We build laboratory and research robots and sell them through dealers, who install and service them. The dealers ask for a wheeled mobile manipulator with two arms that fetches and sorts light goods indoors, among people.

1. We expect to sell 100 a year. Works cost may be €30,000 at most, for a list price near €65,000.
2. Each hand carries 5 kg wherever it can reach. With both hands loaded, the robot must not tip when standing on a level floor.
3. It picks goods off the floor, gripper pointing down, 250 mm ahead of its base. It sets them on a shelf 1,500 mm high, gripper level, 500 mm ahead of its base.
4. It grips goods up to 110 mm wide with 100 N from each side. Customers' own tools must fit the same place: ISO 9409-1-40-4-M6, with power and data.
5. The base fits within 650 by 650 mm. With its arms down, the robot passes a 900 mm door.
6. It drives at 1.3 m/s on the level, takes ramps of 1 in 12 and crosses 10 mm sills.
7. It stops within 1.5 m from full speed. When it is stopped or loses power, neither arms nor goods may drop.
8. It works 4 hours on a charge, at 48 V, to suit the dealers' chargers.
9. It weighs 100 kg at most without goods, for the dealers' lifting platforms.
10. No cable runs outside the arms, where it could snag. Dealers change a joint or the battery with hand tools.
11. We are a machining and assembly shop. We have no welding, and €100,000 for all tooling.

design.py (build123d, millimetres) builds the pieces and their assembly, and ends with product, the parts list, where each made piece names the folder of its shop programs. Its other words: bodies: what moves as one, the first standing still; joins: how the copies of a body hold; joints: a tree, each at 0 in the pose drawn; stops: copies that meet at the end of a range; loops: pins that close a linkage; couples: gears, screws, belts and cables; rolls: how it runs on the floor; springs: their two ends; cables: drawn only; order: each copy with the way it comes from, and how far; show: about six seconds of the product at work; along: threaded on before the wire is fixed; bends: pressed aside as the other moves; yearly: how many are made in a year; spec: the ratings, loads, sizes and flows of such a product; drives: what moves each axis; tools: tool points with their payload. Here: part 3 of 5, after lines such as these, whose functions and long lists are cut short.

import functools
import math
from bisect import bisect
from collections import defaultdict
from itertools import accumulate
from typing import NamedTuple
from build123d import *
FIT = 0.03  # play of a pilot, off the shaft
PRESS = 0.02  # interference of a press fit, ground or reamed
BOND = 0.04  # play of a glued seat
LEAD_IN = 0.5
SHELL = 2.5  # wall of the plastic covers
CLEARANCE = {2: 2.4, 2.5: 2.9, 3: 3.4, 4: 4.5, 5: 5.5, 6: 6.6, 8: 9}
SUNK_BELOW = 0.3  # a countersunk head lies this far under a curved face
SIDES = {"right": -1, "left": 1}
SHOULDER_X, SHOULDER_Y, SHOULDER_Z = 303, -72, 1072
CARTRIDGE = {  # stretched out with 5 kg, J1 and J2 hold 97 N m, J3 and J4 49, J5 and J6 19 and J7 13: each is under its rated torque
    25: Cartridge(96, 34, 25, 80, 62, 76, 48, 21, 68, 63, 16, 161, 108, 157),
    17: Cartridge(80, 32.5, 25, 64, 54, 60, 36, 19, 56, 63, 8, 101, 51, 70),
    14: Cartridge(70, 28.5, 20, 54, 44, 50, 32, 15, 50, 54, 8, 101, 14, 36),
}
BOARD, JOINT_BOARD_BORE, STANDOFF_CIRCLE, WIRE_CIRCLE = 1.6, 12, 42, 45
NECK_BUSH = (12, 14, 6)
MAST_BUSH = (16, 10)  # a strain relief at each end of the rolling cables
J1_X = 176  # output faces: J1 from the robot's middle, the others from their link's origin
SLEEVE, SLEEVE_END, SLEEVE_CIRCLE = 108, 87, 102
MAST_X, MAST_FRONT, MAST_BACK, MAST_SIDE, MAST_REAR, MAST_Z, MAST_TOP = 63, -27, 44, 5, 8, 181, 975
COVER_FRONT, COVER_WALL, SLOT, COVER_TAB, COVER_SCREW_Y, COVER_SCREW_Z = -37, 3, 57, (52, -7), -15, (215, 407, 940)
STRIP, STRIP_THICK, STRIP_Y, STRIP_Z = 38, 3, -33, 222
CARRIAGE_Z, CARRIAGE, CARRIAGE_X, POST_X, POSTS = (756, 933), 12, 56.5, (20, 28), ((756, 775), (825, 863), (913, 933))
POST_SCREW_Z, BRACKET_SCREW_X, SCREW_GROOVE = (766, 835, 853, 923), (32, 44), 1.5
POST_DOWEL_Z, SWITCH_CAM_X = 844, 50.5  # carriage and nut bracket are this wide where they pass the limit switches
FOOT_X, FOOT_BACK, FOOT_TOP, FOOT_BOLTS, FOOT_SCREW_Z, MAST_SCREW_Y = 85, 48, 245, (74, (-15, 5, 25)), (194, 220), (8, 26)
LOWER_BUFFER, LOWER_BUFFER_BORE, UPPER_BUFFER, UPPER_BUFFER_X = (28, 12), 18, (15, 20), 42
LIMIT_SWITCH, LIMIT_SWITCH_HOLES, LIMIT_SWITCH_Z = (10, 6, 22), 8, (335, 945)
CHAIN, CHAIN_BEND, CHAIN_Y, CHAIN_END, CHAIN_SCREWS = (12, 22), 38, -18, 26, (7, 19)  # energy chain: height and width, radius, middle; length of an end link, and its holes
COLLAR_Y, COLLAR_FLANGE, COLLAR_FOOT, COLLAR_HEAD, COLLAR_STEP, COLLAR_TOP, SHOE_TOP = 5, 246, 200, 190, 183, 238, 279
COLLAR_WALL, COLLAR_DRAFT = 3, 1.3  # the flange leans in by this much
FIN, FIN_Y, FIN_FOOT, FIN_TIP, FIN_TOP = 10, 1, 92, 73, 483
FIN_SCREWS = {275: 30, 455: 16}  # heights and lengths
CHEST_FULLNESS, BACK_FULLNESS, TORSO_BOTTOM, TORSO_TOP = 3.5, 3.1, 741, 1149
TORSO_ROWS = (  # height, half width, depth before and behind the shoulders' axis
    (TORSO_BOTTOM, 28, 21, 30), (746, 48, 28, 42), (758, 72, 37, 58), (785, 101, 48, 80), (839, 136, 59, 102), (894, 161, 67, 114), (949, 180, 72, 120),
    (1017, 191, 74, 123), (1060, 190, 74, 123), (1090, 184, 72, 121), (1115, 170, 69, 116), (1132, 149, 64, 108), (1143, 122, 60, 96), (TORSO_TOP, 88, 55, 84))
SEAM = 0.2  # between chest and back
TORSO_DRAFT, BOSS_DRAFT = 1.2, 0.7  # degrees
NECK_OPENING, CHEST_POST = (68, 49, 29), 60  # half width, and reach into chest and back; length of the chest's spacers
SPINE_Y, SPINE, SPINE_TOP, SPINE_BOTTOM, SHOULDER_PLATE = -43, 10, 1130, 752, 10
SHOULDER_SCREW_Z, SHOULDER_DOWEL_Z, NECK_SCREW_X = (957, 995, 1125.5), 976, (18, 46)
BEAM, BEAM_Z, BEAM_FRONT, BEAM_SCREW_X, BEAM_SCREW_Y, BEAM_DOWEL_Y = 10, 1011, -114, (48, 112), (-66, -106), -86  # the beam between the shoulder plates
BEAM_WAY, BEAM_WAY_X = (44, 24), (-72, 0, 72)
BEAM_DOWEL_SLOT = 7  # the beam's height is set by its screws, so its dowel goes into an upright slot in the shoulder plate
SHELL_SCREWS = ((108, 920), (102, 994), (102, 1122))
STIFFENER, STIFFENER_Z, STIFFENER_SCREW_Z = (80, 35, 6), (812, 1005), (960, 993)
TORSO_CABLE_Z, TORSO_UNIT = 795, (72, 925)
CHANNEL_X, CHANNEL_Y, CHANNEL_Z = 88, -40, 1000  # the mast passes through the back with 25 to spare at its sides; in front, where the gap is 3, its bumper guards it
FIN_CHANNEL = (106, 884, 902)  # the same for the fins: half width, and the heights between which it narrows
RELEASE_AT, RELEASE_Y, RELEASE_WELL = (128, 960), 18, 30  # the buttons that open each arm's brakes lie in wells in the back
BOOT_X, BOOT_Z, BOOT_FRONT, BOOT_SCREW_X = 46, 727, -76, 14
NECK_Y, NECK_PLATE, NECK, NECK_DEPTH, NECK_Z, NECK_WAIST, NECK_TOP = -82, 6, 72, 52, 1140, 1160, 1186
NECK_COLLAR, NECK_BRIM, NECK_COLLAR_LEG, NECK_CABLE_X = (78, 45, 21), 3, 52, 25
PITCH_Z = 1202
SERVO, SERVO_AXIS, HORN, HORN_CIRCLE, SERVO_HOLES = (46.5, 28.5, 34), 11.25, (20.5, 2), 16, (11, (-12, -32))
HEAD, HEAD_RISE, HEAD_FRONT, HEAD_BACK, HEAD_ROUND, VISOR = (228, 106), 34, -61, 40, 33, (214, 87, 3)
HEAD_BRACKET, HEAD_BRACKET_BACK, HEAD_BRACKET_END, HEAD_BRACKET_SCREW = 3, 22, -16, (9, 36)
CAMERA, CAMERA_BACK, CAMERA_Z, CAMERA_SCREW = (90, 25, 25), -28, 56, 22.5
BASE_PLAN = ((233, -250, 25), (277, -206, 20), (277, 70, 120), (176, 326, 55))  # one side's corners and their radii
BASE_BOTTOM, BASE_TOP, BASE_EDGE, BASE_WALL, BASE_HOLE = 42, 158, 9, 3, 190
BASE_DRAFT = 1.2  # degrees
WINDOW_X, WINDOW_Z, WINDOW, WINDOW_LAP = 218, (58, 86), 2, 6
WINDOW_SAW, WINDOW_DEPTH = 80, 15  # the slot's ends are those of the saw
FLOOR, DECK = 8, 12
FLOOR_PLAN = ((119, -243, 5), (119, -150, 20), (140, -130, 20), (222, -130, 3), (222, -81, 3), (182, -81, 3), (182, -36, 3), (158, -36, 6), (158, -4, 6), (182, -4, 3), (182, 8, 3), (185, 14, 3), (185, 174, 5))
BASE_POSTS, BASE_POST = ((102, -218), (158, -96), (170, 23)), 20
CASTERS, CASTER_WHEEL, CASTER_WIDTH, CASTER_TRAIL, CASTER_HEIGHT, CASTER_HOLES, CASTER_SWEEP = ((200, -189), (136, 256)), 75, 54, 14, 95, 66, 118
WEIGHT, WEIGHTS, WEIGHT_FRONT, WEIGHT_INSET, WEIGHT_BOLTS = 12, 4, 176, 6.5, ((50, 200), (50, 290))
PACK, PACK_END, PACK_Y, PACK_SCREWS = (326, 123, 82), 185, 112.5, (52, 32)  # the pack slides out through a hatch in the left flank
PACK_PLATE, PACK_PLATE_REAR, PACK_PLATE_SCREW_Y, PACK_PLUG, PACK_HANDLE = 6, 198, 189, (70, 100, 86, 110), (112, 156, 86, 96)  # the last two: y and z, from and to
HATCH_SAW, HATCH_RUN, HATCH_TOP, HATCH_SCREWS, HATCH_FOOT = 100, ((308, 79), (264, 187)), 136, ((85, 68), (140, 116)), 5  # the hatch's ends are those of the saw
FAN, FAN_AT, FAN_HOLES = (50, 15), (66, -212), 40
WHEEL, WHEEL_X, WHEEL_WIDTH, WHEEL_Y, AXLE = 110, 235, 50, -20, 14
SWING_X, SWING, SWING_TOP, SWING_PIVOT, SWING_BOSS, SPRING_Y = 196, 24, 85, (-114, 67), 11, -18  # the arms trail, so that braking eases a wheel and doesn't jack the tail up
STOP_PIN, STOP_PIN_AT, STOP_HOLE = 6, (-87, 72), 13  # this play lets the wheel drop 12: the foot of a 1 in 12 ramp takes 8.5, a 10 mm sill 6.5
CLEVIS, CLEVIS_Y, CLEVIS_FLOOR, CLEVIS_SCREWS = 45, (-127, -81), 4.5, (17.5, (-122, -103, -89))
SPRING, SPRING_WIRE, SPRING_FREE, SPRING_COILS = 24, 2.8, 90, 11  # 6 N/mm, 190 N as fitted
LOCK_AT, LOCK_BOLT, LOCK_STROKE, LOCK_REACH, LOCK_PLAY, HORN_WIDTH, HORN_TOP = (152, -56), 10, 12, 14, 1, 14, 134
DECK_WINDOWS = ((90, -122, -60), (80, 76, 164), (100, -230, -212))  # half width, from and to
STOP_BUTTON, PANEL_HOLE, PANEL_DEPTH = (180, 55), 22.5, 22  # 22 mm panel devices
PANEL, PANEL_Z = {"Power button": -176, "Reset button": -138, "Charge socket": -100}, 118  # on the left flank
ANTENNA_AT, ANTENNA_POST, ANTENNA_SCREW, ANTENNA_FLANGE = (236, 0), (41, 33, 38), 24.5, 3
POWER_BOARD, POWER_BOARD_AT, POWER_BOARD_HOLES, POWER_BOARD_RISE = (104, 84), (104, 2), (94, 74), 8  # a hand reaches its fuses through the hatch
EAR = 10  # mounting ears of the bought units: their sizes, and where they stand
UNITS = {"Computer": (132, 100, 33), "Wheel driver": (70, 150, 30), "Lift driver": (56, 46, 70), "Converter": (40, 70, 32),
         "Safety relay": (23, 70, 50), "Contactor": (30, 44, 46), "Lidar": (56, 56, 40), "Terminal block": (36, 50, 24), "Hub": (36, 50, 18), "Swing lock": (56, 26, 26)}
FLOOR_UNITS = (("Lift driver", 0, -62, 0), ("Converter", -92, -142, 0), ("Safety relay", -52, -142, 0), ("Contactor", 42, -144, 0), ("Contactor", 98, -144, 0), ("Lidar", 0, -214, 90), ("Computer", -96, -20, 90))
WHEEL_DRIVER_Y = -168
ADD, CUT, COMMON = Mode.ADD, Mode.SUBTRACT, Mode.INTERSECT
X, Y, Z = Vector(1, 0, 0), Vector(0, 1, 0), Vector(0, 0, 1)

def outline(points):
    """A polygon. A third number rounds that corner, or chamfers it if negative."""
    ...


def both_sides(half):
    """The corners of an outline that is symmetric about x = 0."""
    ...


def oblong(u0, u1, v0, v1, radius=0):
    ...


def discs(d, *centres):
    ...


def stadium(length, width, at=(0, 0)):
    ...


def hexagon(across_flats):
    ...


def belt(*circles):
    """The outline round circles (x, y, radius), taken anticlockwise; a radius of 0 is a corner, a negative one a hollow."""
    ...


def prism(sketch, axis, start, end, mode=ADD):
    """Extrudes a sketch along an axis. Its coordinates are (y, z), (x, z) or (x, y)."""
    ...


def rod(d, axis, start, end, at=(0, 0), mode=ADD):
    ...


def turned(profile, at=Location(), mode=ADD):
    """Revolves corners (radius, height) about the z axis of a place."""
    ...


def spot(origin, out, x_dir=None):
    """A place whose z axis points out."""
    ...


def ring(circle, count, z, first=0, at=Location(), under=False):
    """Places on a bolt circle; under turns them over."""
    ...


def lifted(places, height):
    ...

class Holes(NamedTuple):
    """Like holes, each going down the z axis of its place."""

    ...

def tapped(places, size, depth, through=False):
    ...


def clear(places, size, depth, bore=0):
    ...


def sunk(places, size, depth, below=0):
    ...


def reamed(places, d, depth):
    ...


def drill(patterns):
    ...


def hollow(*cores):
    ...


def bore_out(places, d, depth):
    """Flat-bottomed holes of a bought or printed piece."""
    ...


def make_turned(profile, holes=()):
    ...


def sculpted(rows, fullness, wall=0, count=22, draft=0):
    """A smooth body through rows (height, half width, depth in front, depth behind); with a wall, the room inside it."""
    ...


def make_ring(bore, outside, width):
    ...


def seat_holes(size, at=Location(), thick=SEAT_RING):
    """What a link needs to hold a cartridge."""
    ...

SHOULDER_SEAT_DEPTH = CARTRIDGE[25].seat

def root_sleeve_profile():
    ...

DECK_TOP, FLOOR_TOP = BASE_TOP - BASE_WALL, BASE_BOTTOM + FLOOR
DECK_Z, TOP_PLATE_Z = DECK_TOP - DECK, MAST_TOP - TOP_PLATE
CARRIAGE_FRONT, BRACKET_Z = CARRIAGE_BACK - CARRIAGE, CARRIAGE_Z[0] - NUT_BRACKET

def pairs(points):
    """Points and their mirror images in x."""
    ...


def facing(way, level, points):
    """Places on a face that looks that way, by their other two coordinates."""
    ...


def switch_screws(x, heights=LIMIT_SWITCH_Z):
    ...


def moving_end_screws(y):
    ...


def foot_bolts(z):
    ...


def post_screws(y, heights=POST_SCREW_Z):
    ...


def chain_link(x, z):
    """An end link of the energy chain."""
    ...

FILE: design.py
def make_moving_chain_end():
    low = CARRIAGE_Z[0] - CHAIN_END
    with BuildPart() as part:
        chain_link(-CHAIN_BEND, low)
        prism(oblong(-CHAIN_BEND - CHAIN[0] / 2, CHAIN[0] / 2 - CHAIN_BEND, low, CARRIAGE_Z[0] + CHAIN_END, 1), "y", CARRIAGE_FRONT - 3, CARRIAGE_FRONT)
        bore_out(moving_end_screws(CARRIAGE_FRONT - 3), CLEARANCE[3], 3)
    return part.part


def make_upper_buffer():
    return make_turned([(0, -6), (2, -6), (2, 0), (UPPER_BUFFER[0] / 2, 0), (UPPER_BUFFER[0] / 2, UPPER_BUFFER[1], 2), (0, UPPER_BUFFER[1])])


def make_limit_switch():
    """x = 0 lies on the mast's side. The carriage or the nut bracket passes its face at 1.5, for the last 9 and more before a buffer."""
    wide, thick, long = LIMIT_SWITCH
    with BuildPart() as part:
        prism(oblong(-wide / 2, wide / 2, -long / 2, long / 2, 1), "x", -thick, 0)
        bore_out(switch_screws(0, [0]), 3, thick)
    return part.part


# ---- foot collar: held down by the two fins. With fins, antennas and the covers' middle screws off, collar and base shell slide up the mast and lay the base open
COLLAR_PLAY = 0.15
COLLAR_BOTTOM, ON_COLLAR = BASE_TOP + COLLAR_PLAY, COLLAR_TOP + COLLAR_PLAY


def collar_body(wall):
    """Its outside, or with a wall the tool over which it is formed."""
    flange, foot, head = (d / 2 - wall for d in (COLLAR_FLANGE, COLLAR_FOOT, COLLAR_HEAD))
    with BuildPart() as part:
        turned([(0, COLLAR_BOTTOM), (flange, COLLAR_BOTTOM), (flange - COLLAR_DRAFT, COLLAR_STEP - wall, 7 - wall), (foot, COLLAR_STEP - wall, 2 + wall), (head, COLLAR_TOP - wall, 5 - wall), (0, COLLAR_TOP - wall)],
               Pos(0, COLLAR_Y, 0) * Rot(0, 0, 90))
    return part.part


def collar_opening():
    """The mast's section, with a notch that passes the posts of the carriage."""
    play = 0.3
    return outline(both_sides([(SLOT / 2 + 1, SPINE_Y - 1, 2), (SLOT / 2 + 1, COVER_FRONT - play, 1), (MAST_X + play, MAST_FRONT - 3.5 - play, 2), (MAST_X + play, MAST_BACK + play, 6)]))


def make_foot_collar():
    with BuildPart() as part:
        add(collar_body(0))
        hollow(collar_body(COLLAR_WALL))
        prism(collar_opening(), "z", COLLAR_STEP, COLLAR_TOP, CUT)
    return part.part


def fin_outline():
    return outline([(MAST_X, ON_COLLAR), (FIN_FOOT, ON_COLLAR), (FIN_TIP, FIN_TOP, 3), (MAST_X, FIN_TOP)])


def fin_screws(out):
    """On the fin's sloping edge, or so far outside it."""
    return [spot((FIN_FOOT + (FIN_TIP - FIN_FOOT) * (z - ON_COLLAR) / (FIN_TOP - ON_COLLAR) + out, 0, z), X) for z in FIN_SCREWS]


def fin_holes():
    return [sunk(fin_screws(SUNK_BELOW), 3, FIN_FOOT - MAST_X, 2 * SUNK_BELOW)]


def make_fin():
    with BuildPart() as part:
        prism(fin_outline(), "y", -FIN / 2, FIN / 2)
        drill(fin_holes())
    return part.part


def make_slot_shoe():
    """Closes the foot of the slot, and covers the collar's notch; it slides up the mast with the collar."""
    back = STRIP_Y - STRIP_THICK - 0.3
    with BuildPart() as part:
        prism(outline([(SPINE_Y - 7, COLLAR_TOP), (back, COLLAR_TOP), (back, SHOE_TOP), (back - 3.5, SHOE_TOP, 1)]), "x", 0.5 - SLOT / 2, SLOT / 2 - 0.5)
        prism(oblong(1.5 - SLOT / 2, SLOT / 2 - 1.5, SPINE_Y - 1 + BOND, back), "z", COLLAR_TOP, COLLAR_TOP - 2 * COLLAR_WALL)  # glued in the notch
    return part.part


# ================================================================ bought units: z = 0 lies on the plate, an ear stands out at each end of y
def ear_places(name, z, at=Location()):
    wide, long, _ = UNITS[name]
    return [at * Pos(x, way * (long + EAR) / 2, z) for way in (1, -1) for x in ((-0.3 * wide, 0.3 * wide) if wide > 60 else (0,))]


def make_unit(name):
    wide, long, high = UNITS[name]
    with BuildPart() as part:
        prism(oblong(-0.3 * wide - 5, 0.3 * wide + 5, -long / 2 - EAR, long / 2 + EAR, 2), "z", 0, 2)
        if name == "Lidar":
            turned([(0, 0), (wide / 2, 0), (wide / 2, 14, -1), (wide / 2 - 5, 14), (wide / 2 - 7, high, 3), (0, high)])
        else:
            prism(oblong(-wide / 2, wide / 2, -long / 2, long / 2, 3), "z", 0, high)
        if name in ("Computer", "Wheel driver"):  # cooling fins
            for k in range(8 - wide // 2, wide // 2 - 8, 8):
                prism(oblong(k, k + 4, -long, long), "z", high - 8, high, CUT)
        bore_out(ear_places(name, 2), CLEARANCE[4], 2)
    return part.part


# ================================================================ torso: drawn in place
SPINE_FRONT, SPINE_X = SPINE_Y - SPINE, J1_X - SHOULDER_SEAT_DEPTH - SHOULDER_PLATE
SPINE_MIDDLE, NECK_PLATE_TOP = SPINE_Y - SPINE / 2, SPINE_TOP + NECK_PLATE
SPINE_SEATS = (935, SHOULDER_Z - 42), (SHOULDER_Z + 42, SPINE_TOP)  # the milled edges on which the shoulder plates sit
SHOULDER_SEAT = spot((J1_X, SHOULDER_Y, SHOULDER_Z), X, Z)
YAW_SERVO = Pos(0, NECK_Y, SPINE_TOP)
TORSO_UNITS = {name: spot((side * TORSO_UNIT[0], SPINE_FRONT, TORSO_UNIT[1]), -Y, X) for name, side in (("Terminal block", 1), ("Hub", -1))}


def shell_screws(y):
    return facing(Y, y, pairs(SHELL_SCREWS))


def release_places():
    return facing(Y, RELEASE_Y, pairs([RELEASE_AT]))


def shoulder_screws(x):
    return facing(X if x > 0 else -X, x, [(SPINE_MIDDLE, z) for z in SHOULDER_SCREW_Z])


def beam_end_screws(x):
    return facing(X if x > 0 else -X, x, [(y, BEAM_Z) for y in BEAM_SCREW_Y])


def shoulder_dowels(x):
    """One in the spine, one in the beam."""
    return facing(X if x > 0 else -X, x, [(SPINE_MIDDLE, SHOULDER_DOWEL_Z), (BEAM_DOWEL_Y, BEAM_Z)])


def beam_screws(y):
    return facing(Y, y, pairs([(x, BEAM_Z) for x in BEAM_SCREW_X]))


def neck_plate_screws(z):
    return facing(Z, z, pairs([(x, SPINE_MIDDLE) for x in NECK_SCREW_X]))


def boot_screws(z):
    return facing(-Z, z, pairs([(BOOT_SCREW_X, SPINE_MIDDLE)]))


def spine_outline():
    (foot, below), (above, top) = SPINE_SEATS
    return outline(both_sides([(34, SPINE_BOTTOM, 5), (100, 860, 30), (SPINE_X, foot), (SPINE_X, below), (56, below, 12), (56, above, 12), (SPINE_X, above), (SPINE_X, top)]))


def spine_bushes():
    return [spot((-sum(POST_X) / 2, SPINE_FRONT, TORSO_CABLE_Z), -Y, Z)]


def spine_holes():
    return [clear(post_screws(SPINE_FRONT), 4, SPINE), tapped(post_screws(SPINE_FRONT, STIFFENER_SCREW_Z), 4, SPINE, through=True), clear(shell_screws(SPINE_Y), 4, SPINE),
            Holes(spine_bushes(), MAST_BUSH[0], SPINE + 0.5), reamed(post_screws(SPINE_FRONT, [POST_DOWEL_Z]), 4.02, SPINE + 1),
            tapped([place for name, at in TORSO_UNITS.items() for place in ear_places(name, 0, at)], 4, SPINE, through=True),
            tapped(shoulder_screws(SPINE_X) + shoulder_screws(-SPINE_X), 5, 12), reamed([shoulder_dowels(x)[0] for x in (SPINE_X, -SPINE_X)], 6 - PRESS, 11),
            sunk(beam_screws(SPINE_Y), 5, SPINE), tapped(neck_plate_screws(SPINE_TOP), 4, 10), tapped(boot_screws(SPINE_BOTTOM), 4, 10)]


def make_spine():
    with BuildPart() as part:
        prism(spine_outline(), "y", SPINE_FRONT, SPINE_Y)
        drill(spine_holes())
    return part.part


def stiffener_holes():
    return [clear(post_screws(SPINE_FRONT - STIFFENER[2], POST_SCREW_Z[1:] + STIFFENER_SCREW_Z), 4, STIFFENER[2])]


def make_stiffener():
    wide, deep, wall = STIFFENER
    with BuildPart() as part:
        prism(outline(both_sides([(wide / 2, SPINE_FRONT), (wide / 2, SPINE_FRONT - deep), (wide / 2 - wall, SPINE_FRONT - deep), (wide / 2 - wall, SPINE_FRONT - wall)])), "z", *STIFFENER_Z)
        drill(stiffener_holes())
    return part.part


def beam_outline():
    return outline(both_sides([(SPINE_X, BEAM_FRONT, -1), (SPINE_X, SPINE_FRONT)]))


def beam_ways():
    """For the cables."""
    return [stadium(*BEAM_WAY, (x, BEAM_DOWEL_Y)) for x in BEAM_WAY_X]


def beam_holes():
    ends = (SPINE_X, -SPINE_X)
    return [tapped([place for x in ends for place in beam_end_screws(x)], 5, 12), reamed([shoulder_dowels(x)[1] for x in ends], 6 - PRESS, 11), tapped(beam_screws(SPINE_FRONT), 5, 12)]


def make_shoulder_beam():
    """With the spine it makes a T-shaped, milled and dowelled seat for each shoulder plate."""
    with BuildPart() as part:
        prism(beam_outline(), "z", BEAM_Z - BEAM / 2, BEAM_Z + BEAM / 2)
        for way in beam_ways():
            prism(way, "z", BEAM_Z - BEAM / 2, BEAM_Z + BEAM / 2, CUT)
        drill(beam_holes())
    return part.part


def shoulder_plate_outline():
    r = SLEEVE / 2 + 1
    return belt((SHOULDER_Y, SHOULDER_Z, r), (BEAM_SCREW_Y[1], BEAM_Z, 9), (SPINE_MIDDLE, SHOULDER_SCREW_Z[0], 10), (SHOULDER_Y + 0.1, SHOULDER_Z, r), (SPINE_MIDDLE, SHOULDER_SCREW_Z[-1], 6))


def shoulder_plate_holes():
    face = SPINE_X + SHOULDER_PLATE
    return [*seat_holes(25, SHOULDER_SEAT, SHOULDER_PLATE), clear(ring(SLEEVE_CIRCLE, 4, -SHOULDER_SEAT_DEPTH, 0, SHOULDER_SEAT), 3, SHOULDER_PLATE),
            clear(shoulder_screws(face) + beam_end_screws(face), 5, SHOULDER_PLATE), reamed(shoulder_dowels(face)[:1], 6.02, SHOULDER_PLATE + 1)]


def beam_dowel_slot():
    return Pos(BEAM_DOWEL_Y, BEAM_Z) * Rot(0, 0, 90) * stadium(BEAM_DOWEL_SLOT, 6.02)


def make_shoulder_plate():
    with BuildPart() as part:
        prism(shoulder_plate_outline(), "x", SPINE_X, SPINE_X + SHOULDER_PLATE)
        rod(CARTRIDGE[25].housing, "x", SPINE_X, SPINE_X + SHOULDER_PLATE, (SHOULDER_Y, SHOULDER_Z), CUT)
        prism(beam_dowel_slot(), "x", SPINE_X, SPINE_X + SHOULDER_PLATE, CUT)
        drill(shoulder_plate_holes())
    return part.part


def servo_holes(z, at=Location(), rows=SERVO_HOLES[1]):
    """On the face of the horn, or on the back if z is negative."""
    return [at * Pos(x, side * SERVO_HOLES[0], z) * Rot(180 * (z < 0), 0, 0) for x in rows for side in (1, -1)]


def collar_legs(z):
    return facing(-Z, z, pairs([(NECK_COLLAR_LEG, NECK_Y)]))


def neck_plate_outline():
    return outline(both_sides([(60, SPINE_Y, 3), (60, NECK_Y - 10, 10), (20, NECK_Y - 36, 10)]))


def neck_plate_windows():
    return [discs(27, (0, NECK_Y)), discs(NECK_BUSH[1], (NECK_CABLE_X, NECK_Y))]  # for the neck's boss, and for its cables


def neck_plate_holes():
    return [clear(neck_plate_screws(NECK_PLATE_TOP), 4, NECK_PLATE, 0), clear(servo_holes(NECK_PLATE, YAW_SERVO), 2.5, NECK_PLATE), clear(facing(Z, NECK_PLATE_TOP, pairs([(NECK_COLLAR_LEG, NECK_Y)])), 3, NECK_PLATE)]


def make_neck_plate():
    with BuildPart() as part:
        prism(neck_plate_outline(), "z", SPINE_TOP, NECK_PLATE_TOP)
        for window in neck_plate_windows():
            prism(window, "z", SPINE_TOP, NECK_PLATE_TOP, CUT)
        drill(neck_plate_holes())
    return part.part


def torso_body(front, wall=0, draft=TORSO_DRAFT):
    return Pos(0, SHOULDER_Y, 0) * sculpted(TORSO_ROWS, CHEST_FULLNESS if front else BACK_FULLNESS, wall, 30, -draft if front else draft)


def ellipse(a, b, at=(0, 0)):
    with BuildSketch() as sketch:
        with Locations(at):
            Ellipse(a, b)
    return sketch.sketch


def drafted(radius, start, end):
    """Two corners of a boss's profile; it widens toward the end."""
    return [(radius, start), (radius + abs(end - start) * math.tan(math.radians(BOSS_DRAFT)), end)]


def mast_channel(wall):
    """The room for mast and fins; it opens toward the rear."""
    x, low, high = FIN_CHANNEL
    half = [(x + wall, TORSO_BOTTOM - 60), (x + wall, low + wall / 2), (CHANNEL_X + wall, high + wall / 2), (CHANNEL_X + wall, TORSO_TOP + 60)]
    extrude(Pos(0, CHANNEL_Y - wall, 0) * (Plane.XZ * outline(both_sides(half))), 130, dir=Y, taper=-BOSS_DRAFT)


def torso_room(front):
    """The inside of a shell, less its bosses; those of the chest are tubes with a seat for an insert."""
    with BuildPart() as room:
        add(torso_body(front, SHELL))
        for place in shell_screws(SPINE_FRONT - CHEST_POST if front else SPINE_Y):
            turned([*drafted(4.4, 0, -50), (1.8, -50), (2.5, -9), (2.5, 0)] if front else [(0, 0), *drafted(6, 0, 120), (0, 120)], place, CUT)
        if not front:
            for place in release_places():
                turned([(0, -SHELL), *drafted(RELEASE_WELL / 2 + SHELL, -SHELL, 60), (0, 60)], place, CUT)
            with BuildPart(mode=CUT):
                mast_channel(SHELL)
                prism(oblong(1 - CHANNEL_X, CHANNEL_X - 1, TORSO_BOTTOM - 5, CHANNEL_Z), "y", CHANNEL_Y - SHELL, CHANNEL_Y, CUT)  # for the carriage
    return room.part


def torso_openings(front):
    """For the neck and the shoulders."""
    with BuildPart() as neck:
        prism(ellipse(NECK_OPENING[0], NECK_OPENING[1 if front else 2], (0, SHOULDER_Y)), "z", TORSO_TOP - 12, TORSO_TOP + 60)
    *sleeve, (rim, end) = [(r + 0.6, z) for r, z, *_ in root_sleeve_profile()[1:7]]
    shoulder = make_turned([(0, -SHOULDER_SEAT_DEPTH), *sleeve, (rim, end), (rim, 120), (0, 120)])
    return [neck.part, *(spot((side * J1_X, SHOULDER_Y, SHOULDER_Z), X * side, Y if front else -Y) * shoulder for side in (1, -1))]


def back_recesses():
    """What opens toward the rear: the mast's channel, a notch for the boot's legs, and the wells of the screws and of the release buttons."""
    with BuildPart() as channel:
        mast_channel(0)
        prism(outline(both_sides([(BOOT_SCREW_X + 6, SPINE_MIDDLE - 6, 5), (BOOT_SCREW_X + 7, CHANNEL_Y)])), "z", TORSO_BOTTOM - 60, SPINE_BOTTOM)
    well = make_turned([(0, 0), (CLEARANCE[4] / 2, 0), (CLEARANCE[4] / 2, SHELL), *drafted(4, SHELL, 130), (0, 130)])
    button = make_turned([(0, -SHELL), (PANEL_HOLE / 2, -SHELL), (PANEL_HOLE / 2, 0), *drafted(RELEASE_WELL / 2, 0, 70), (0, 70)])
    return [channel.part, *(place * well for place in shell_screws(SPINE_Y)), *(place * button for place in release_places())]


def torso_half(front):
    """The side of the seam on which a shell lies."""
    return Pos(0, SHOULDER_Y + (300 + SEAM / 2) * (-1 if front else 1), TORSO_TOP - 200) * Box(600, 600, 600)


def make_torso_shell(front):
    """Chest or back; they part at the shoulders' axis."""
    with BuildPart() as part:
        add(torso_body(front))
        add(torso_half(front), mode=COMMON)
        hollow(torso_room(front), *torso_openings(front), *([] if front else back_recesses()))
    return part.part

def make_boot():
    """Closes the gap between the chest and the mast."""
    legs = pairs([(BOOT_SCREW_X, SPINE_MIDDLE)])
    with BuildPart() as part:
        prism(outline(both_sides([(BOOT_X - 8, BOOT_FRONT, 12), (BOOT_X, CHANNEL_Y + 1, 2)])), "z", BOOT_Z, TORSO_BOTTOM + 4)
        chamfer(part.faces().sort_by(Axis.Z)[0].edges(), 1.5)
        add(Pos(0, 0, -0.5) * torso_body(True, draft=0), mode=CUT)
        prism(discs(11, *legs), "z", BOOT_Z + 2, SPINE_BOTTOM)
        prism(discs(CLEARANCE[4], *legs), "z", BOOT_Z, SPINE_BOTTOM, CUT)
        prism(discs(8, *legs), "z", BOOT_Z, SPINE_BOTTOM - 8, CUT)
    return part.part


# ================================================================ neck and head
PITCH_SERVO = spot((SERVO[2] / 2, NECK_Y, PITCH_Z), X, Z)
HEAD_AT = Pos(0, NECK_Y, PITCH_Z)


def neck_dome(wall):
    wide, deep, high = NECK_COLLAR
    rows = [(TORSO_TOP + 0.3 - wall / 2, 0.89), *((TORSO_TOP + 0.3 + (high - wall) * k / 5, size) for k, size in enumerate((0.87, 0.82, 0.73, 0.6, 0.4), 1))]
    return Solid.make_loft([Wire.make_ellipse((wide - wall) * size, (deep - NECK_BRIM - wall) * size ** 0.5, Plane((0, NECK_Y, z))) for z, size in rows])


def make_neck_collar():
    legs = pairs([(NECK_COLLAR_LEG, NECK_Y)])
    with BuildPart() as room:
        add(neck_dome(SHELL))
        prism(discs(9, *legs), "z", TORSO_TOP - 5, NECK_TOP, CUT)
    with BuildPart() as part:
        prism(ellipse(*NECK_COLLAR[:2], (0, NECK_Y)), "z", TORSO_TOP + 0.3, TORSO_TOP + 0.3 + NECK_BRIM)
        fillet(part.edges().group_by(Axis.Z)[-1], NECK_BRIM / 2)
        add(neck_dome(0))
        add(room.part, mode=CUT)
        rod(NECK + 1, "z", TORSO_TOP, NECK_TOP, (0, NECK_Y), CUT)
        prism(discs(9, *legs), "z", NECK_PLATE_TOP, TORSO_TOP + 0.3)
        bore_out(collar_legs(NECK_PLATE_TOP), 4, 6)  # heat-set inserts
    return part.part


def horn_places(z, at=Location()):
    return ring(HORN_CIRCLE, 4, z, 45, at)


def make_neck():
    """Stands on the horn of the yaw servo and cradles the pitch servo."""
    centre, horn, cradle = (0, NECK_Y), SPINE_TOP + HORN[1], PITCH_Z + SERVO_AXIS - SERVO[0]
    wide, deep = SERVO[2] / 2, SERVO[1] / 2 + 0.2
    with BuildPart() as part:
        rod(NECK, "z", NECK_Z + 1, NECK_WAIST, centre)
        rod(NECK - 2 * SHELL, "z", NECK_Z, NECK_WAIST - SHELL, centre, CUT)
        prism(ellipse(NECK / 2 - 0.5, NECK_DEPTH / 2, centre), "z", NECK_WAIST, NECK_TOP)
        rod(25, "z", horn, NECK_WAIST - SHELL, centre)
        prism(oblong(-wide - 4, -wide, NECK_Y - deep, NECK_Y + deep), "z", NECK_TOP, PITCH_Z - 7)
        prism(oblong(-wide, wide + 0.4, NECK_Y - deep, NECK_Y + deep), "z", cradle - 0.3, NECK_TOP, CUT)
        rod(20.6, "z", horn + 3, cradle, centre, CUT)
        prism(oblong(wide - 1, 31, NECK_Y - 6, NECK_Y + 6, 3), "z", NECK_WAIST - SHELL, NECK_TOP, CUT)  # way for the cables
        bore_out(horn_places(HORN[1] + 3, YAW_SERVO), CLEARANCE[2], 3)
        bore_out(servo_holes(-SERVO[2] - 4, PITCH_SERVO, SERVO_HOLES[1][:1]), CLEARANCE[2.5], 4)
    return part.part


def make_servo_case():
    """z = 0 is the face from which the horn stands out."""
    long, wide, high = SERVO
    with BuildPart() as part:
        prism(oblong(SERVO_AXIS - long, SERVO_AXIS, -wide / 2, wide / 2, 2), "z", -high, 0)
        turned([(0, 0), (HORN[0] / 2 + 0.05, 0), (HORN[0] / 2 + 0.05, -3), (HORN[0] / 2 + 0.5, -3), (HORN[0] / 2 + 0.5, -5), (0, -5)], mode=CUT)
        bore_out(servo_holes(0) + servo_holes(-high), 2.5, 5)
    return part.part


def make_servo_horn():
    with BuildPart() as part:
        turned([(0, HORN[1]), (HORN[0] / 2, HORN[1]), (HORN[0] / 2, -3.05), (HORN[0] / 2 + 0.45, -3.05), (HORN[0] / 2 + 0.45, -4.95), (0, -4.95)])
        bore_out(horn_places(HORN[1]), 2, 5)
    return part.part


BRACKET_X = SERVO[2] / 2 + HORN[1]  # the head's pieces have their origin where its two axes meet


def head_screws(y):
    return facing(-Y, y, pairs([HEAD_BRACKET_SCREW]))


def head_bracket_outline(end):
    """Seen from the side, with the arm that carries the head running to that end."""
    z = HEAD_BRACKET_SCREW[1]
    return outline([(-12, -12, 8), (12, -12, 8), (12, z - 16, 3), (end, z - 16), (end, z + 8), (4, z + 8, 3), (-12, 12, 10)])


def head_bracket_holes():
    return [clear(horn_places(BRACKET_X + HEAD_BRACKET, spot((0, 0, 0), X, Z)), 2, HEAD_BRACKET), clear(head_screws(HEAD_BRACKET_BACK - HEAD_BRACKET), 4, HEAD_BRACKET)]


def make_head_bracket():
    t, back, z = HEAD_BRACKET, HEAD_BRACKET_BACK, HEAD_BRACKET_SCREW[1]
    with BuildPart() as part:
        prism(outline([(BRACKET_X, -12), (BRACKET_X + t, -12), (BRACKET_X + t, back, 2 * t), (HEAD_BRACKET_END, back), (HEAD_BRACKET_END, back - t), (BRACKET_X, back - t, t)]), "z", -12, z + 8)
        prism(head_bracket_outline(back + 1), "x", HEAD_BRACKET_END - 1, BRACKET_X + t + 1, COMMON)
        drill(head_bracket_holes())
    return part.part


def camera_screws(y):
    return facing(Y, y, pairs([(CAMERA_SCREW, CAMERA_Z)]))


def make_head_shell():
    def pill(less):
        return stadium(HEAD[0] - 2 * less, HEAD[1] - 2 * less, (0, HEAD_RISE))

    cameras = pairs([(CAMERA_SCREW, CAMERA_Z)])
    with BuildPart() as room:
        prism(pill(SHELL), "y", HEAD_FRONT + VISOR[2] + SHELL, HEAD_BACK - SHELL)
        fillet(room.edges().group_by(Axis.Y)[-1], HEAD_ROUND - SHELL)
        prism(discs(11, *cameras), "y", CAMERA_BACK, HEAD_BACK, CUT)
        prism(discs(11, *pairs([HEAD_BRACKET_SCREW])), "y", HEAD_BRACKET_BACK, HEAD_BACK, CUT)
    with BuildPart() as part:
        prism(pill(0), "y", HEAD_FRONT, HEAD_BACK)
        fillet(part.edges().group_by(Axis.Y)[-1], HEAD_ROUND)
        fillet(part.edges().group_by(Axis.Y)[0], 3)
        add(room.part, mode=CUT)
        prism(stadium(VISOR[0] + 0.4, VISOR[1] + 0.4, (0, HEAD_RISE)), "y", HEAD_FRONT, HEAD_FRONT + VISOR[2], CUT)
        prism(stadium(VISOR[0] - 8, VISOR[1] - 8, (0, HEAD_RISE)), "y", HEAD_FRONT, HEAD_FRONT + 10, CUT)
        prism(oblong(-NECK / 2 - 6, NECK / 2 + 6, -40, 32, 16), "z", -30, 0, CUT)  # for the neck
        bore_out(head_screws(HEAD_BRACKET_BACK), 5, 10)  # heat-set inserts
        prism(discs(CLEARANCE[3], *cameras), "y", CAMERA_BACK, HEAD_BACK, CUT)
        prism(discs(6.5, *cameras), "y", CAMERA_BACK + 4, HEAD_BACK, CUT)
    return part.part


def make_visor():
    with BuildPart() as part:
        prism(stadium(*VISOR[:2]), "z", 0, VISOR[2])
    return part.part


def make_camera():
    with BuildPart() as part:
        prism(stadium(CAMERA[0], CAMERA[2], (0, CAMERA_Z)), "y", CAMERA_BACK - CAMERA[1], CAMERA_BACK)
        bore_out(facing(-Y, CAMERA_BACK - CAMERA[1], [(x, CAMERA_Z) for x in (-32, -18, 11, 32)]), 8, 1)
        bore_out(camera_screws(CAMERA_BACK), 3, 5)
    return part.part


# ================================================================ base: drawn in place
BASE_FRONT, BASE_SIDE, BASE_REAR, LEAN = BASE_PLAN[0][1], BASE_PLAN[1][0], BASE_PLAN[-1][1], math.tan(math.radians(BASE_DRAFT))
FLOOR_PLACES = [(name, Pos(x, y, FLOOR_TOP) * Rot(0, 0, turn)) for name, x, y, turn in FLOOR_UNITS]
WEIGHT_BOTTOM, PACK_Z, PACK_FACE = CASTER_HEIGHT - WEIGHTS * WEIGHT, FLOOR_TOP + PACK[2] / 2, PACK_END + PACK_PLATE
WHEEL_DRIVER_AT = Pos(0, WHEEL_DRIVER_Y, DECK_Z) * Rot(180, 0, 90)
WINDOW_AT = Pos(0, BASE_FRONT + BASE_WALL + LEAN * (WINDOW_Z[0] - WINDOW_LAP - BASE_BOTTOM), WINDOW_Z[0] - WINDOW_LAP) * Rot(-BASE_DRAFT, 0, 0)
LOCK_PLACES = {side: Pos(side * LOCK_AT[0], LOCK_AT[1], DECK_Z) * Rot(180, 0, 90 - 90 * side) for side in SIDES.values()}
STOP_AT = Pos(*STOP_BUTTON, BASE_TOP)
PANEL_PLACES = [Pos(BASE_SIDE - LEAN * (PANEL_Z - BASE_BOTTOM), y, PANEL_Z) * Rot(0, 90 - BASE_DRAFT, 0) for y in PANEL.values()]


def base_plan(inset=0):
    with BuildSketch() as sketch:
        add(outline(both_sides(BASE_PLAN)))
        if inset:
            offset(amount=-inset)
    return sketch.sketch


def base_body(wall):
    """The outside of the shell, or with a wall the tool over which it is formed."""
    with BuildPart() as part:
        extrude(Pos(0, 0, BASE_BOTTOM) * base_plan(wall), BASE_TOP - wall - BASE_BOTTOM, dir=Z, taper=BASE_DRAFT)
        chamfer(part.edges().group_by(Axis.Z)[-1], BASE_EDGE - 0.586 * wall)
        fillet([e for e in part.edges() if e.bounding_box().size.Z < 0.01 and e.center().Z > BASE_BOTTOM + 1], 7 - wall)
    return part.part


def antenna_screws(z):
    return facing(Z, z, pairs([(ANTENNA_AT[0] + way * ANTENNA_SCREW, ANTENNA_AT[1]) for way in (1, -1)]))


def window_slot():
    return stadium(2 * WINDOW_X + WINDOW_SAW, WINDOW_SAW, (0, BASE_FRONT + WINDOW_DEPTH - WINDOW_SAW / 2))


def hatch_slot(play=0):
    start, end = map(Vector, HATCH_RUN)
    with BuildSketch() as sketch:
        SlotCenterPoint((start + end) / 2, end, HATCH_SAW - 2 * play)
    return sketch.sketch


def base_shell_holes():
    return [clear(antenna_screws(BASE_TOP), 3, BASE_WALL), Holes(facing(Z, BASE_TOP, pairs([ANTENNA_AT])), 10, BASE_WALL + 0.5), Holes([STOP_AT, *PANEL_PLACES], PANEL_HOLE, BASE_WALL + 0.5)]


def make_base_shell():
    with BuildPart() as part:
        add(base_body(0))
        add(base_body(BASE_WALL), mode=CUT)
        rod(BASE_HOLE, "z", DECK_Z, BASE_TOP, (0, COLLAR_Y), CUT)
        prism(window_slot(), "z", *WINDOW_Z, CUT)
        prism(hatch_slot(), "z", BASE_BOTTOM, HATCH_TOP, CUT)
        drill(base_shell_holes())
    return part.part


def hatch_screws(x):
    return facing(X, x, HATCH_SCREWS)


def make_hatch():
    """Stands on two legs on the battery plate."""
    play = 0.5
    with BuildPart() as part:
        add(base_body(0))
        hollow(base_body(BASE_WALL))
        prism(hatch_slot(play), "z", BASE_BOTTOM, HATCH_TOP - play, COMMON)
        with BuildPart():
            prism(discs(13, *HATCH_SCREWS), "x", PACK_FACE, BASE_SIDE)
            add(base_body(BASE_WALL / 2), mode=COMMON)
        prism(discs(CLEARANCE[4], *HATCH_SCREWS), "x", PACK_FACE, BASE_SIDE, CUT)
        prism(discs(8, *HATCH_SCREWS), "x", PACK_FACE + HATCH_FOOT, BASE_SIDE, CUT)
    return part.part


WINDOW_BEND, WINDOW_TAIL = BASE_PLAN[0][2] - BASE_WALL - 0.2, 12  # outside radius, and the straight beyond it
WINDOW_FLAT = BASE_PLAN[0][0] - BASE_PLAN[0][2] * math.tan(math.pi / 8) - 0.7
WINDOW_HEIGHT = WINDOW_Z[1] - WINDOW_Z[0] + 2 * WINDOW_LAP


def make_lidar_window():
    """Lies behind the slot; its ends are bent 45 degrees into the corners."""
    def end(r):
        return WINDOW_FLAT + (r + WINDOW_TAIL) * math.sqrt(0.5), WINDOW_BEND + (WINDOW_TAIL - r) * math.sqrt(0.5)

    outer, inner, reach = WINDOW_BEND, WINDOW_BEND - WINDOW, math.tan(math.pi / 8)
    with BuildPart() as part:
        prism(outline(both_sides([(WINDOW_FLAT + outer * reach, 0, outer), end(outer), end(inner), (WINDOW_FLAT + inner * reach, WINDOW, inner)])), "z", 0, WINDOW_HEIGHT)
    return part.part


def post_places(way, z):
    return facing(way, z, pairs(BASE_POSTS))


def clevis_screws(z, x=0):
    return facing(-Z, z, [(x + side * CLEVIS_SCREWS[0], y) for side in (1, -1) for y in CLEVIS_SCREWS[1]])


def power_board_places(z):
    (x, y), (across, along) = POWER_BOARD_AT, POWER_BOARD_HOLES
    return facing(Z, z, [(x + i * across / 2, y + j * along / 2) for i in (1, -1) for j in (1, -1)])


def fan_screws(z, x=0, y=0):
    return facing(Z, z, [(x + i * FAN_HOLES / 2, y + j * FAN_HOLES / 2) for i in (1, -1) for j in (1, -1)])


def weight_bolts(z):
    return facing(-Z, z, pairs(WEIGHT_BOLTS))


def floor_outline():
    with BuildSketch() as sketch:
        add(outline(both_sides(FLOOR_PLAN)))
        add([stadium(length, 9, (FAN_AT[0], FAN_AT[1] + y)) for length, y in ((24, -17), (46, 0), (24, 17))], mode=CUT)  # the fan blows out through these
    return sketch.sketch


def floor_plate_holes():
    through = functools.partial(tapped, depth=FLOOR, through=True)
    return [sunk(post_places(-Z, BASE_BOTTOM), 8, FLOOR), sunk(clevis_screws(BASE_BOTTOM, SWING_X) + clevis_screws(BASE_BOTTOM, -SWING_X), 5, FLOOR),
            through([place for name, at in FLOOR_PLACES for place in ear_places(name, 0, at)], 4), through(power_board_places(FLOOR_TOP) + fan_screws(FLOOR_TOP, *FAN_AT), 3)]


def make_floor_plate():
    """It also spreads the computer's heat."""
    with BuildPart() as part:
        prism(floor_outline(), "z", BASE_BOTTOM, FLOOR_TOP)
        drill(floor_plate_holes())
    return part.part


def pack_screws(x):
    return facing(X, x, [(PACK_Y + i * PACK_SCREWS[0], PACK_Z + j * PACK_SCREWS[1]) for i in (1, -1) for j in (1, -1)])


def pack_plate_screws(x):
    """They go into the first and the third counterweight."""
    return facing(X, x, [(PACK_PLATE_SCREW_Y, CASTER_HEIGHT + k * WEIGHT) for k in (0.5, 2.5)])


def make_battery_pack():
    """It lies on the floor plate."""
    long, wide, high = PACK
    y0, y1, z0, z1 = PACK_HANDLE
    with BuildPart() as part:
        prism(oblong(PACK_Y - wide / 2, PACK_Y + wide / 2, FLOOR_TOP, FLOOR_TOP + high, 4), "x", PACK_END - long, PACK_END)
        prism(oblong(*PACK_PLUG, 2), "x", PACK_END, PACK_END + 28)
        prism(oblong(PACK_END - 8, PACK_END + 34, y0, y1, 6) - oblong(PACK_END - 8, PACK_END + 28, y0 + 5, y1 - 5, 3), "z", z0, z1)
        bore_out(pack_screws(PACK_END), 5, 10)
    return part.part


def pack_plate_outline():
    front, rear, low, top = PACK_Y - PACK[1] / 2, PACK_Y + PACK[1] / 2, FLOOR_TOP + 1, FLOOR_TOP + PACK[2]
    plate = outline([(front, low, 4), (rear, low, 4), (rear, CASTER_HEIGHT - 3, 4), (PACK_PLATE_REAR, CASTER_HEIGHT - 3, 4), (PACK_PLATE_REAR, top, 4), (front, top, 4)])
    return plate - [oblong(y0 - 1, y1 + 1, z0 - 1, z1 + 1, 2) for y0, y1, z0, z1 in (PACK_PLUG, PACK_HANDLE)]


def pack_plate_holes():
    return [clear(pack_screws(PACK_FACE) + pack_plate_screws(PACK_FACE), 5, PACK_PLATE), tapped(hatch_screws(PACK_FACE), 4, PACK_PLATE, through=True)]


def make_battery_plate():
    with BuildPart() as part:
        prism(pack_plate_outline(), "x", PACK_END, PACK_FACE)
        drill(pack_plate_holes())
    return part.part


def weight_outline():
    """Its left front corner is cut back for the battery plate."""
    with BuildSketch() as sketch:
        add(base_plan(WEIGHT_INSET))
        add(oblong(-BASE_SIDE, BASE_SIDE, WEIGHT_FRONT, BASE_REAR), mode=COMMON)
        add(oblong(PACK_END, BASE_SIDE, 0, PACK_PLATE_REAR + 3, 2), mode=CUT)
    return sketch.sketch


def weight_holes():
    return [clear([place for at in pairs(CASTERS[1:]) for place in caster_screws(0, *at)], 6, WEIGHT), tapped(weight_bolts(0), 8, WEIGHT, through=True),
            tapped(facing(X, PACK_END, [(PACK_PLATE_SCREW_Y, WEIGHT / 2)]), 5, 10)]


def make_counterweight():
    with BuildPart() as part:
        prism(weight_outline(), "z", 0, WEIGHT)
        drill(weight_holes())
    return part.part


def lower_weight_outline():
    """It keeps clear of the wheels of the rear casters as they swivel."""
    (x, y), r, rear = CASTERS[1], CASTER_SWEEP / 2, BASE_REAR - WEIGHT_INSET
    return outline(both_sides([(PACK_END - 1, WEIGHT_FRONT, 2), (PACK_END - 1, y - r, 2), (x - r, y - r, r - 1), (x - r, rear, 3)]))


def lower_weight_holes():
    return [clear(weight_bolts(0), 8, WEIGHT)]


def make_lower_weight():
    with BuildPart() as part:
        prism(lower_weight_outline(), "z", 0, WEIGHT)
        drill(lower_weight_holes())
    return part.part


def make_fan():
    wide, high = FAN
    with BuildPart() as part:
        prism(oblong(-wide / 2, wide / 2, -wide / 2, wide / 2, 4), "z", 0, high)
        prism(discs(wide - 2), "z", 0, high, CUT)
        rod(wide / 2, "z", 0, high)
        for angle in (0, 90):
            prism(Rot(0, 0, angle) * oblong(-wide / 2, wide / 2, -1.5, 1.5), "z", 0, 2)
        bore_out(fan_screws(high), CLEARANCE[3], high)
    return part.part


def caster_screws(z, x=0, y=0):
    return facing(-Z, z, [(x + i * CASTER_HOLES / 2, y + j * CASTER_HOLES / 2) for i in (1, -1) for j in (1, -1)])


def spring_places(way, z):
    return facing(way, z, pairs([(SWING_X, SPRING_Y)]))


def deck_outline():
    with BuildSketch() as sketch:
        add(base_plan(BASE_EDGE + 2 * BASE_WALL))
        add(oblong(BASE_SIDE - PANEL_DEPTH - 6, BASE_SIDE + 10, min(PANEL.values()) - 18, max(PANEL.values()) + 18, 6), mode=CUT)
        add([oblong(-52, 52, -30, FOOT_BACK - 1, 8), discs(40, STOP_BUTTON), discs(16, *pairs([ANTENNA_AT]))], mode=CUT)
        add([oblong(-half, half, front, rear, 8) for half, front, rear in DECK_WINDOWS], mode=CUT)
    return sketch.sketch


def deck_plate_holes():
    through = functools.partial(tapped, depth=DECK, through=True)
    return [sunk(post_places(Z, DECK_TOP), 8, DECK), through(foot_bolts(DECK_TOP) + spring_places(Z, DECK_TOP), 8), through(antenna_screws(DECK_TOP), 3),
            through([place for at in pairs(CASTERS) for place in caster_screws(DECK_Z, *at)], 6),
            through(ear_places("Wheel driver", 0, WHEEL_DRIVER_AT) + [place for at in LOCK_PLACES.values() for place in ear_places("Swing lock", 0, at)], 4)]


def make_deck_plate():
    with BuildPart() as part:
        prism(deck_outline(), "z", DECK_Z, DECK_TOP)
        drill(deck_plate_holes())
    return part.part


def base_post_profile():
    return [(0, 0), (BASE_POST / 2, 0, -LEAD_IN), (BASE_POST / 2, DECK_Z - FLOOR_TOP, -LEAD_IN), (0, DECK_Z - FLOOR_TOP)]


def base_post_holes():
    return [tapped([Rot(180, 0, 0), Pos(0, 0, DECK_Z - FLOOR_TOP)], 8, 19)]


def make_base_post():
    return make_turned(base_post_profile(), base_post_holes())


# ---- wheel suspension: x = 0 lies in the middle of the swing arm
SWING_TAIL = WHEEL_Y + 16


def axle_screws(y):
    return facing(Y, y, pairs([(SWING / 4, WHEEL / 2)]))


def swing_arm_outline():
    (y, z), r, belly, horn = SWING_PIVOT, SWING_BOSS, WHEEL / 2 - 16, LOCK_AT[1] - LOCK_BOLT / 2 - LOCK_PLAY
    return outline([(y - r, SWING_TOP, 14), (y - r, z - r, 10), (y + r, z - r, 30), (CLEVIS_Y[1] + 18, z - 5, 20), (WHEEL_Y - 14, belly, 12), (SWING_TAIL, belly, 8), (SWING_TAIL, SWING_TOP, 3),
                    (horn, SWING_TOP, 9), (horn, HORN_TOP, 2), (horn - HORN_WIDTH, HORN_TOP, 6), (horn - HORN_WIDTH, SWING_TOP, 9)])


def swing_arm_holes():
    return [reamed(facing(X, SWING / 2, [SWING_PIVOT]), 10 + FIT, SWING + 1), reamed(facing(X, SWING / 2, [(WHEEL_Y, WHEEL / 2)]), AXLE, SWING + 1), Holes(facing(X, SWING / 2, [STOP_PIN_AT]), STOP_HOLE, SWING + 0.5),
            tapped(facing(Z, SWING_TOP, [(0, SPRING_Y)]), 8, 11), tapped(axle_screws(SWING_TAIL), 6, 9.5, through=True)]


def make_swing_arm():
    with BuildPart() as part:
        prism(swing_arm_outline(), "x", -SWING / 2, SWING / 2)
        drill(swing_arm_holes())
    return part.part


def clevis_outline():
    return outline([(CLEVIS_Y[0], FLOOR_TOP), (CLEVIS_Y[1], FLOOR_TOP), (CLEVIS_Y[1], SWING_TOP, -3), (CLEVIS_Y[0], SWING_TOP, -3)])


def clevis_slot():
    return oblong(-SWING / 2 - 0.1, SWING / 2 + 0.1, CLEVIS_Y[0] - 12, CLEVIS_Y[1] + 12)


def clevis_holes():
    return [reamed(facing(X, CLEVIS / 2, [SWING_PIVOT]), 10 - PRESS, CLEVIS + 1), reamed(facing(X, CLEVIS / 2, [STOP_PIN_AT]), STOP_PIN - PRESS, CLEVIS + 1), tapped(clevis_screws(FLOOR_TOP), 5, 9)]


def make_clevis():
    with BuildPart() as part:
        prism(clevis_outline(), "x", -CLEVIS / 2, CLEVIS / 2)
        prism(clevis_slot(), "z", FLOOR_TOP + CLEVIS_FLOOR, SWING_TOP, CUT)
        drill(clevis_holes())
    return part.part


LOCK_NOSE = spot((UNITS["Swing lock"][0] / 2, 0, UNITS["Swing lock"][2] / 2), X)  # where the bolt leaves its case


def make_swing_lock():
    r, collar = LOCK_BOLT / 2 + FIT, -10 - LOCK_STROKE - 4
    with BuildPart() as part:
        add(make_unit("Swing lock"))
        turned([(0, 0), (r, 0), (r, -10), (r + 2, -10), (r + 2, collar), (0, collar)], LOCK_NOSE, CUT)
    return part.part


def make_lock_bolt():
    """Drawn shot, as its spring leaves it without current."""
    r = LOCK_BOLT / 2
    return make_turned([(0, LOCK_REACH), (r, LOCK_REACH, -1), (r, -10), (r + 1.9, -10), (r + 1.9, -14), (0, -14)])


def make_wheel_spring():
    return make_ring(SPRING - 2 * SPRING_WIRE, SPRING, DECK_Z - SWING_TOP)


# ---- wheels: z runs outward along the axle from the middle of the tyre
def make_hub_stator():
    """With its hollow axle, which has a flat for the set screws."""
    end, inner = SWING_X - SWING / 2 - WHEEL_X, SWING_X + SWING / 2 - WHEEL_X
    with BuildPart() as part:
        turned([(3.8, end), ((AXLE - FIT) / 2, end, -LEAD_IN), ((AXLE - FIT) / 2, inner), (10, inner), (10, -17), (34, -17), (34, 17), (0, 17), (0, inner), (3.8, inner)])
        prism(oblong(AXLE / 2 - 1, AXLE, -AXLE, AXLE), "z", end, inner - 1, CUT)
    return part.part


def make_hub_rotor():
    half = WHEEL_WIDTH / 2 - 1
    with BuildPart() as part:
        turned([(0, half), (40, half, -1), (40, -half, -1), (10.03, -half), (10.03, -17.05), (34.5, -17.05), (34.5, 17.05), (0, 17.05)])
        bore_out([*ring(60, 6, half), Pos(0, 0, half)], 7, 2)
    return part.part


def make_tyre(outside, bore, width):
    return make_turned([(bore / 2, -width / 2), (outside / 2, -width / 2, 6), (outside / 2, width / 2, 6), (bore / 2, width / 2)])


CASTER_LEG, CASTER_HUB, CASTER_PLATE = 6, 54, 4
CASTER_TYRE = (CASTER_WIDTH - CASTER_LEG) / 2 - 1
CASTER_SPACER = (6.4, 14, DECK_Z - CASTER_HEIGHT)  # over the front casters


def make_caster_plate():
    """z = 0 lies on its top, as on the fork."""
    with BuildPart() as part:
        prism(oblong(-CASTER_HOLES / 2 - 8, CASTER_HOLES / 2 + 8, -CASTER_HOLES / 2 - 8, CASTER_HOLES / 2 + 8, 8), "z", -CASTER_PLATE, 0)
        turned([(20.03, -12), (28, -12, 2), (28, -CASTER_PLATE), (24.03, -CASTER_PLATE), (24.03, -9), (20.03, -9)])
        bore_out(caster_screws(-CASTER_PLATE), CLEARANCE[6], CASTER_PLATE)
    return part.part


def make_caster_fork():
    axle = (CASTER_TRAIL, CASTER_WHEEL / 2 - CASTER_HEIGHT)
    with BuildPart() as part:
        turned([(0, -CASTER_PLATE), (24, -CASTER_PLATE), (24, -8.95), (20, -8.95), (20, -12.5), (28, -12.5), (28, -17.5, 3), (0, -17.5)])
        prism(belt((*axle, 14), (24, -17, 0), (-22, -17, 0)), "x", -CASTER_LEG / 2, CASTER_LEG / 2)
        rod(12.04, "x", -CASTER_LEG, CASTER_LEG, axle, CUT)
    return part.part


def make_caster_hub():
    inner, outer = CASTER_LEG / 2 + 0.1, CASTER_WIDTH / 2 - 1
    with BuildPart() as part:
        turned([(0, -outer), (CASTER_HUB / 2, -outer), (CASTER_HUB / 2, -inner), (6, -inner), (6, inner), (CASTER_HUB / 2, inner), (CASTER_HUB / 2, outer), (0, outer)])
        for z in (outer, -outer):
            bore_out([*ring(34, 5, z, under=z < 0), Pos(0, 0, z) * Rot(180 * (z < 0), 0, 0)], 8, 3)
    return part.part


# ---- on the deck and on the left flank
def make_antenna_post():
    foot, head, high = ANTENNA_POST
    with BuildPart() as part:
        prism(stadium(2 * ANTENNA_SCREW + 9, 10), "z", 0, ANTENNA_FLANGE)
        turned([(0, 0), (foot / 2, 0), (head / 2, high, 3), (0, high)])
        rod(26.2, "z", 0, high - 6, mode=CUT)
        bore_out([Pos(side * ANTENNA_SCREW, 0, ANTENNA_FLANGE) for side in (1, -1)], CLEARANCE[3], ANTENNA_FLANGE)
    return part.part


def make_antenna():
    return make_turned([(0, 0), (13, 0), (13, 14, -1), (0, 14)])


def make_panel_device(kind):
    """z = 0 lies on the panel."""
    face = {"stop": [(15, 0), (15, 7), (13.5, 8), (13.5, 21), (18, 21), (18, 31, 3), (0, 32)], "button": [(13, 0), (13, 2.5, -1), (9, 2.5), (9, 3.5), (0, 3.5)], "socket": [(13, 0), (13, 3, -1), (8, 3), (8, -10), (0, -10)]}[kind]
    return make_turned([(0, -PANEL_DEPTH), (10, -PANEL_DEPTH), (10, -12), (11, -12), (11, 0), *face])


def make_panel_nut():
    with BuildPart() as part:
        prism(hexagon(26), "z", -5, 0)
        rod(22, "z", -5, 0, mode=CUT)
    return part.part


def make_power_board():
    (wide, long), (across, along) = POWER_BOARD, POWER_BOARD_HOLES
    with BuildPart() as part:
        prism(oblong(-wide / 2, wide / 2, -long / 2, long / 2, 3), "z", 0, BOARD)
        bore_out(facing(Z, BOARD, pairs([(across / 2, j * along / 2) for j in (1, -1)])), 3.2, BOARD)
    return part.part


# ================================================================ copies, and the order in which they go together
PLACES, BODIES, JOINS, JOINTS, COUPLES, LOOPS, DRIVES, CABLES = defaultdict(list), defaultdict(list), [], [], [], [], [], []
SCREW_KINDS = {"Cap screw": "ISO4762", "Countersunk screw": "ISO10642", "Button screw": "ISO7380", "Set screw": "ISO4026"}
CAP, SUNK, BUTTON, SET = SCREW_KINDS


def way_of(place, way=Z):
    return (place * Pos(way)).position - place.position


def listed(vector):
    return [round(v, 4) + 0 for v in vector]


def copies(name, places, body):
    """Enters copies of a piece on a body, and gives their names."""
    first = len(PLACES[name])
    PLACES[name] += places
    names = [f"{name}-{first + k + 1}" for k in range(len(places))]
    BODIES[body] += names
    return names


def copy(name, place, body):
    return copies(name, [place], body)[0]


class Steps(list):
    """Steps of assembly. Places and ways are given in the frame, and copies go to the body."""

    def __init__(self, body, frame=Location()):
        super().__init__()
        self.body, self.frame = body, frame

    def on(self, body, frame=None):
        self.body, self.frame = body, frame or self.frame

    def bring(self, names, way=None, travel=60):
        self.append({"put": names, "from": listed(way_of(self.frame, way.normalized())), "travel": travel} if way else {"put": names})

    def enter(self, name, place=Location(), body=None):
        return copy(name, self.frame * place, body or self.body)

    def put(self, name, place=Location(), way=None, travel=60, join=None):
        """One piece; join is the copy that it is joined to, and how."""
        new = self.enter(name, place)
        self.bring([new], way, travel)
        if join:
            JOINS.append([new, *join])
        return new

    def each(self, name, places, travel=60, join=None):
        """Pieces that come down the z axes of their places; those that come the same way share a step."""
        ways = defaultdict(list)
        for place in places:
            ways[tuple(listed(way_of(place)))].append(self.enter(name, place))
        for way, names in ways.items():
            self.bring(names, Vector(way), travel)
            JOINS.extend([new, *join] for new in names if join)
        return sum(ways.values(), [])

    def screws(self, kind, size, length, places, travel=60):
        return self.each(f"{kind} M{size}x{length}", places, travel + length)

    def spring_seats(self, name, high, length, places):
        """A screw holds the washer or spacer that centres the end of a spring."""
        self.each(name, places)
        return self.screws(CAP, 8, length, lifted(places, high))

    def dowels(self, d, length, places, into, proud, travel=60):
        return self.each(f"Dowel {d}x{length}", lifted(places, proud - length), travel, (into, "press"))

    def spring_pins(self, d, length, places, into):
        return self.each(f"Spring pin {d}x{length}", lifted(places, -SUNK_BELOW - length), 15, (into, "press"))

    def bearing(self, name, place, way, turns_with, held=None):
        rings = self.enter(f"{name} outer ring", place, held), self.enter(f"{name} inner ring", place, turns_with)
        self.bring(list(rings), way)
        return rings

    def fit(self, name, group, way, travel=60):
        """What was built aside."""
        self.append({"group": name, "steps": list(group)})
        self.bring([f"@{name}"], way, travel)


def joint(name, on, moves, place, way=Z, kind="hinge", **more):
    JOINTS.append({"name": name, "type": kind, "on": on, "moves": moves, "at": listed(place.position), "axis": listed(way_of(place, way)), **more})


def drive(name, motor, rated, peak, speed, brake=False):
    DRIVES.append({"joint": name, "by": list(motor), "rated": rated, "peak": peak, "speed": speed, "brake": brake})


def run(body, frame, *points):
    """Corners of a cable on one body."""
    return [(body, (frame * Pos(*point)).position) for point in points]


def cable(d, corners, finish="black rubber"):
    """A cable along straight runs, bent round each corner at a little over three diameters."""
    ways = [(b - a).normalized() for (_, a), (_, b) in zip(corners, corners[1:])]
    through = [(*corners[0], ways[0])]
    for (body, point), before, after in zip(corners[1:], ways, ways[1:]):
        reach = 3.05 * d * math.tan(math.radians(before.get_angle(after)) / 2)
        through += [(body, point - before * reach, before), (body, point + after * reach, after)] if reach > 0.5 else [(body, point, after)]
    through.append((*corners[-1], ways[-1]))
    CABLES.append({"d": d, "finish": finish, "through": [[body, listed(point), listed(way)] for body, point, way in through]})
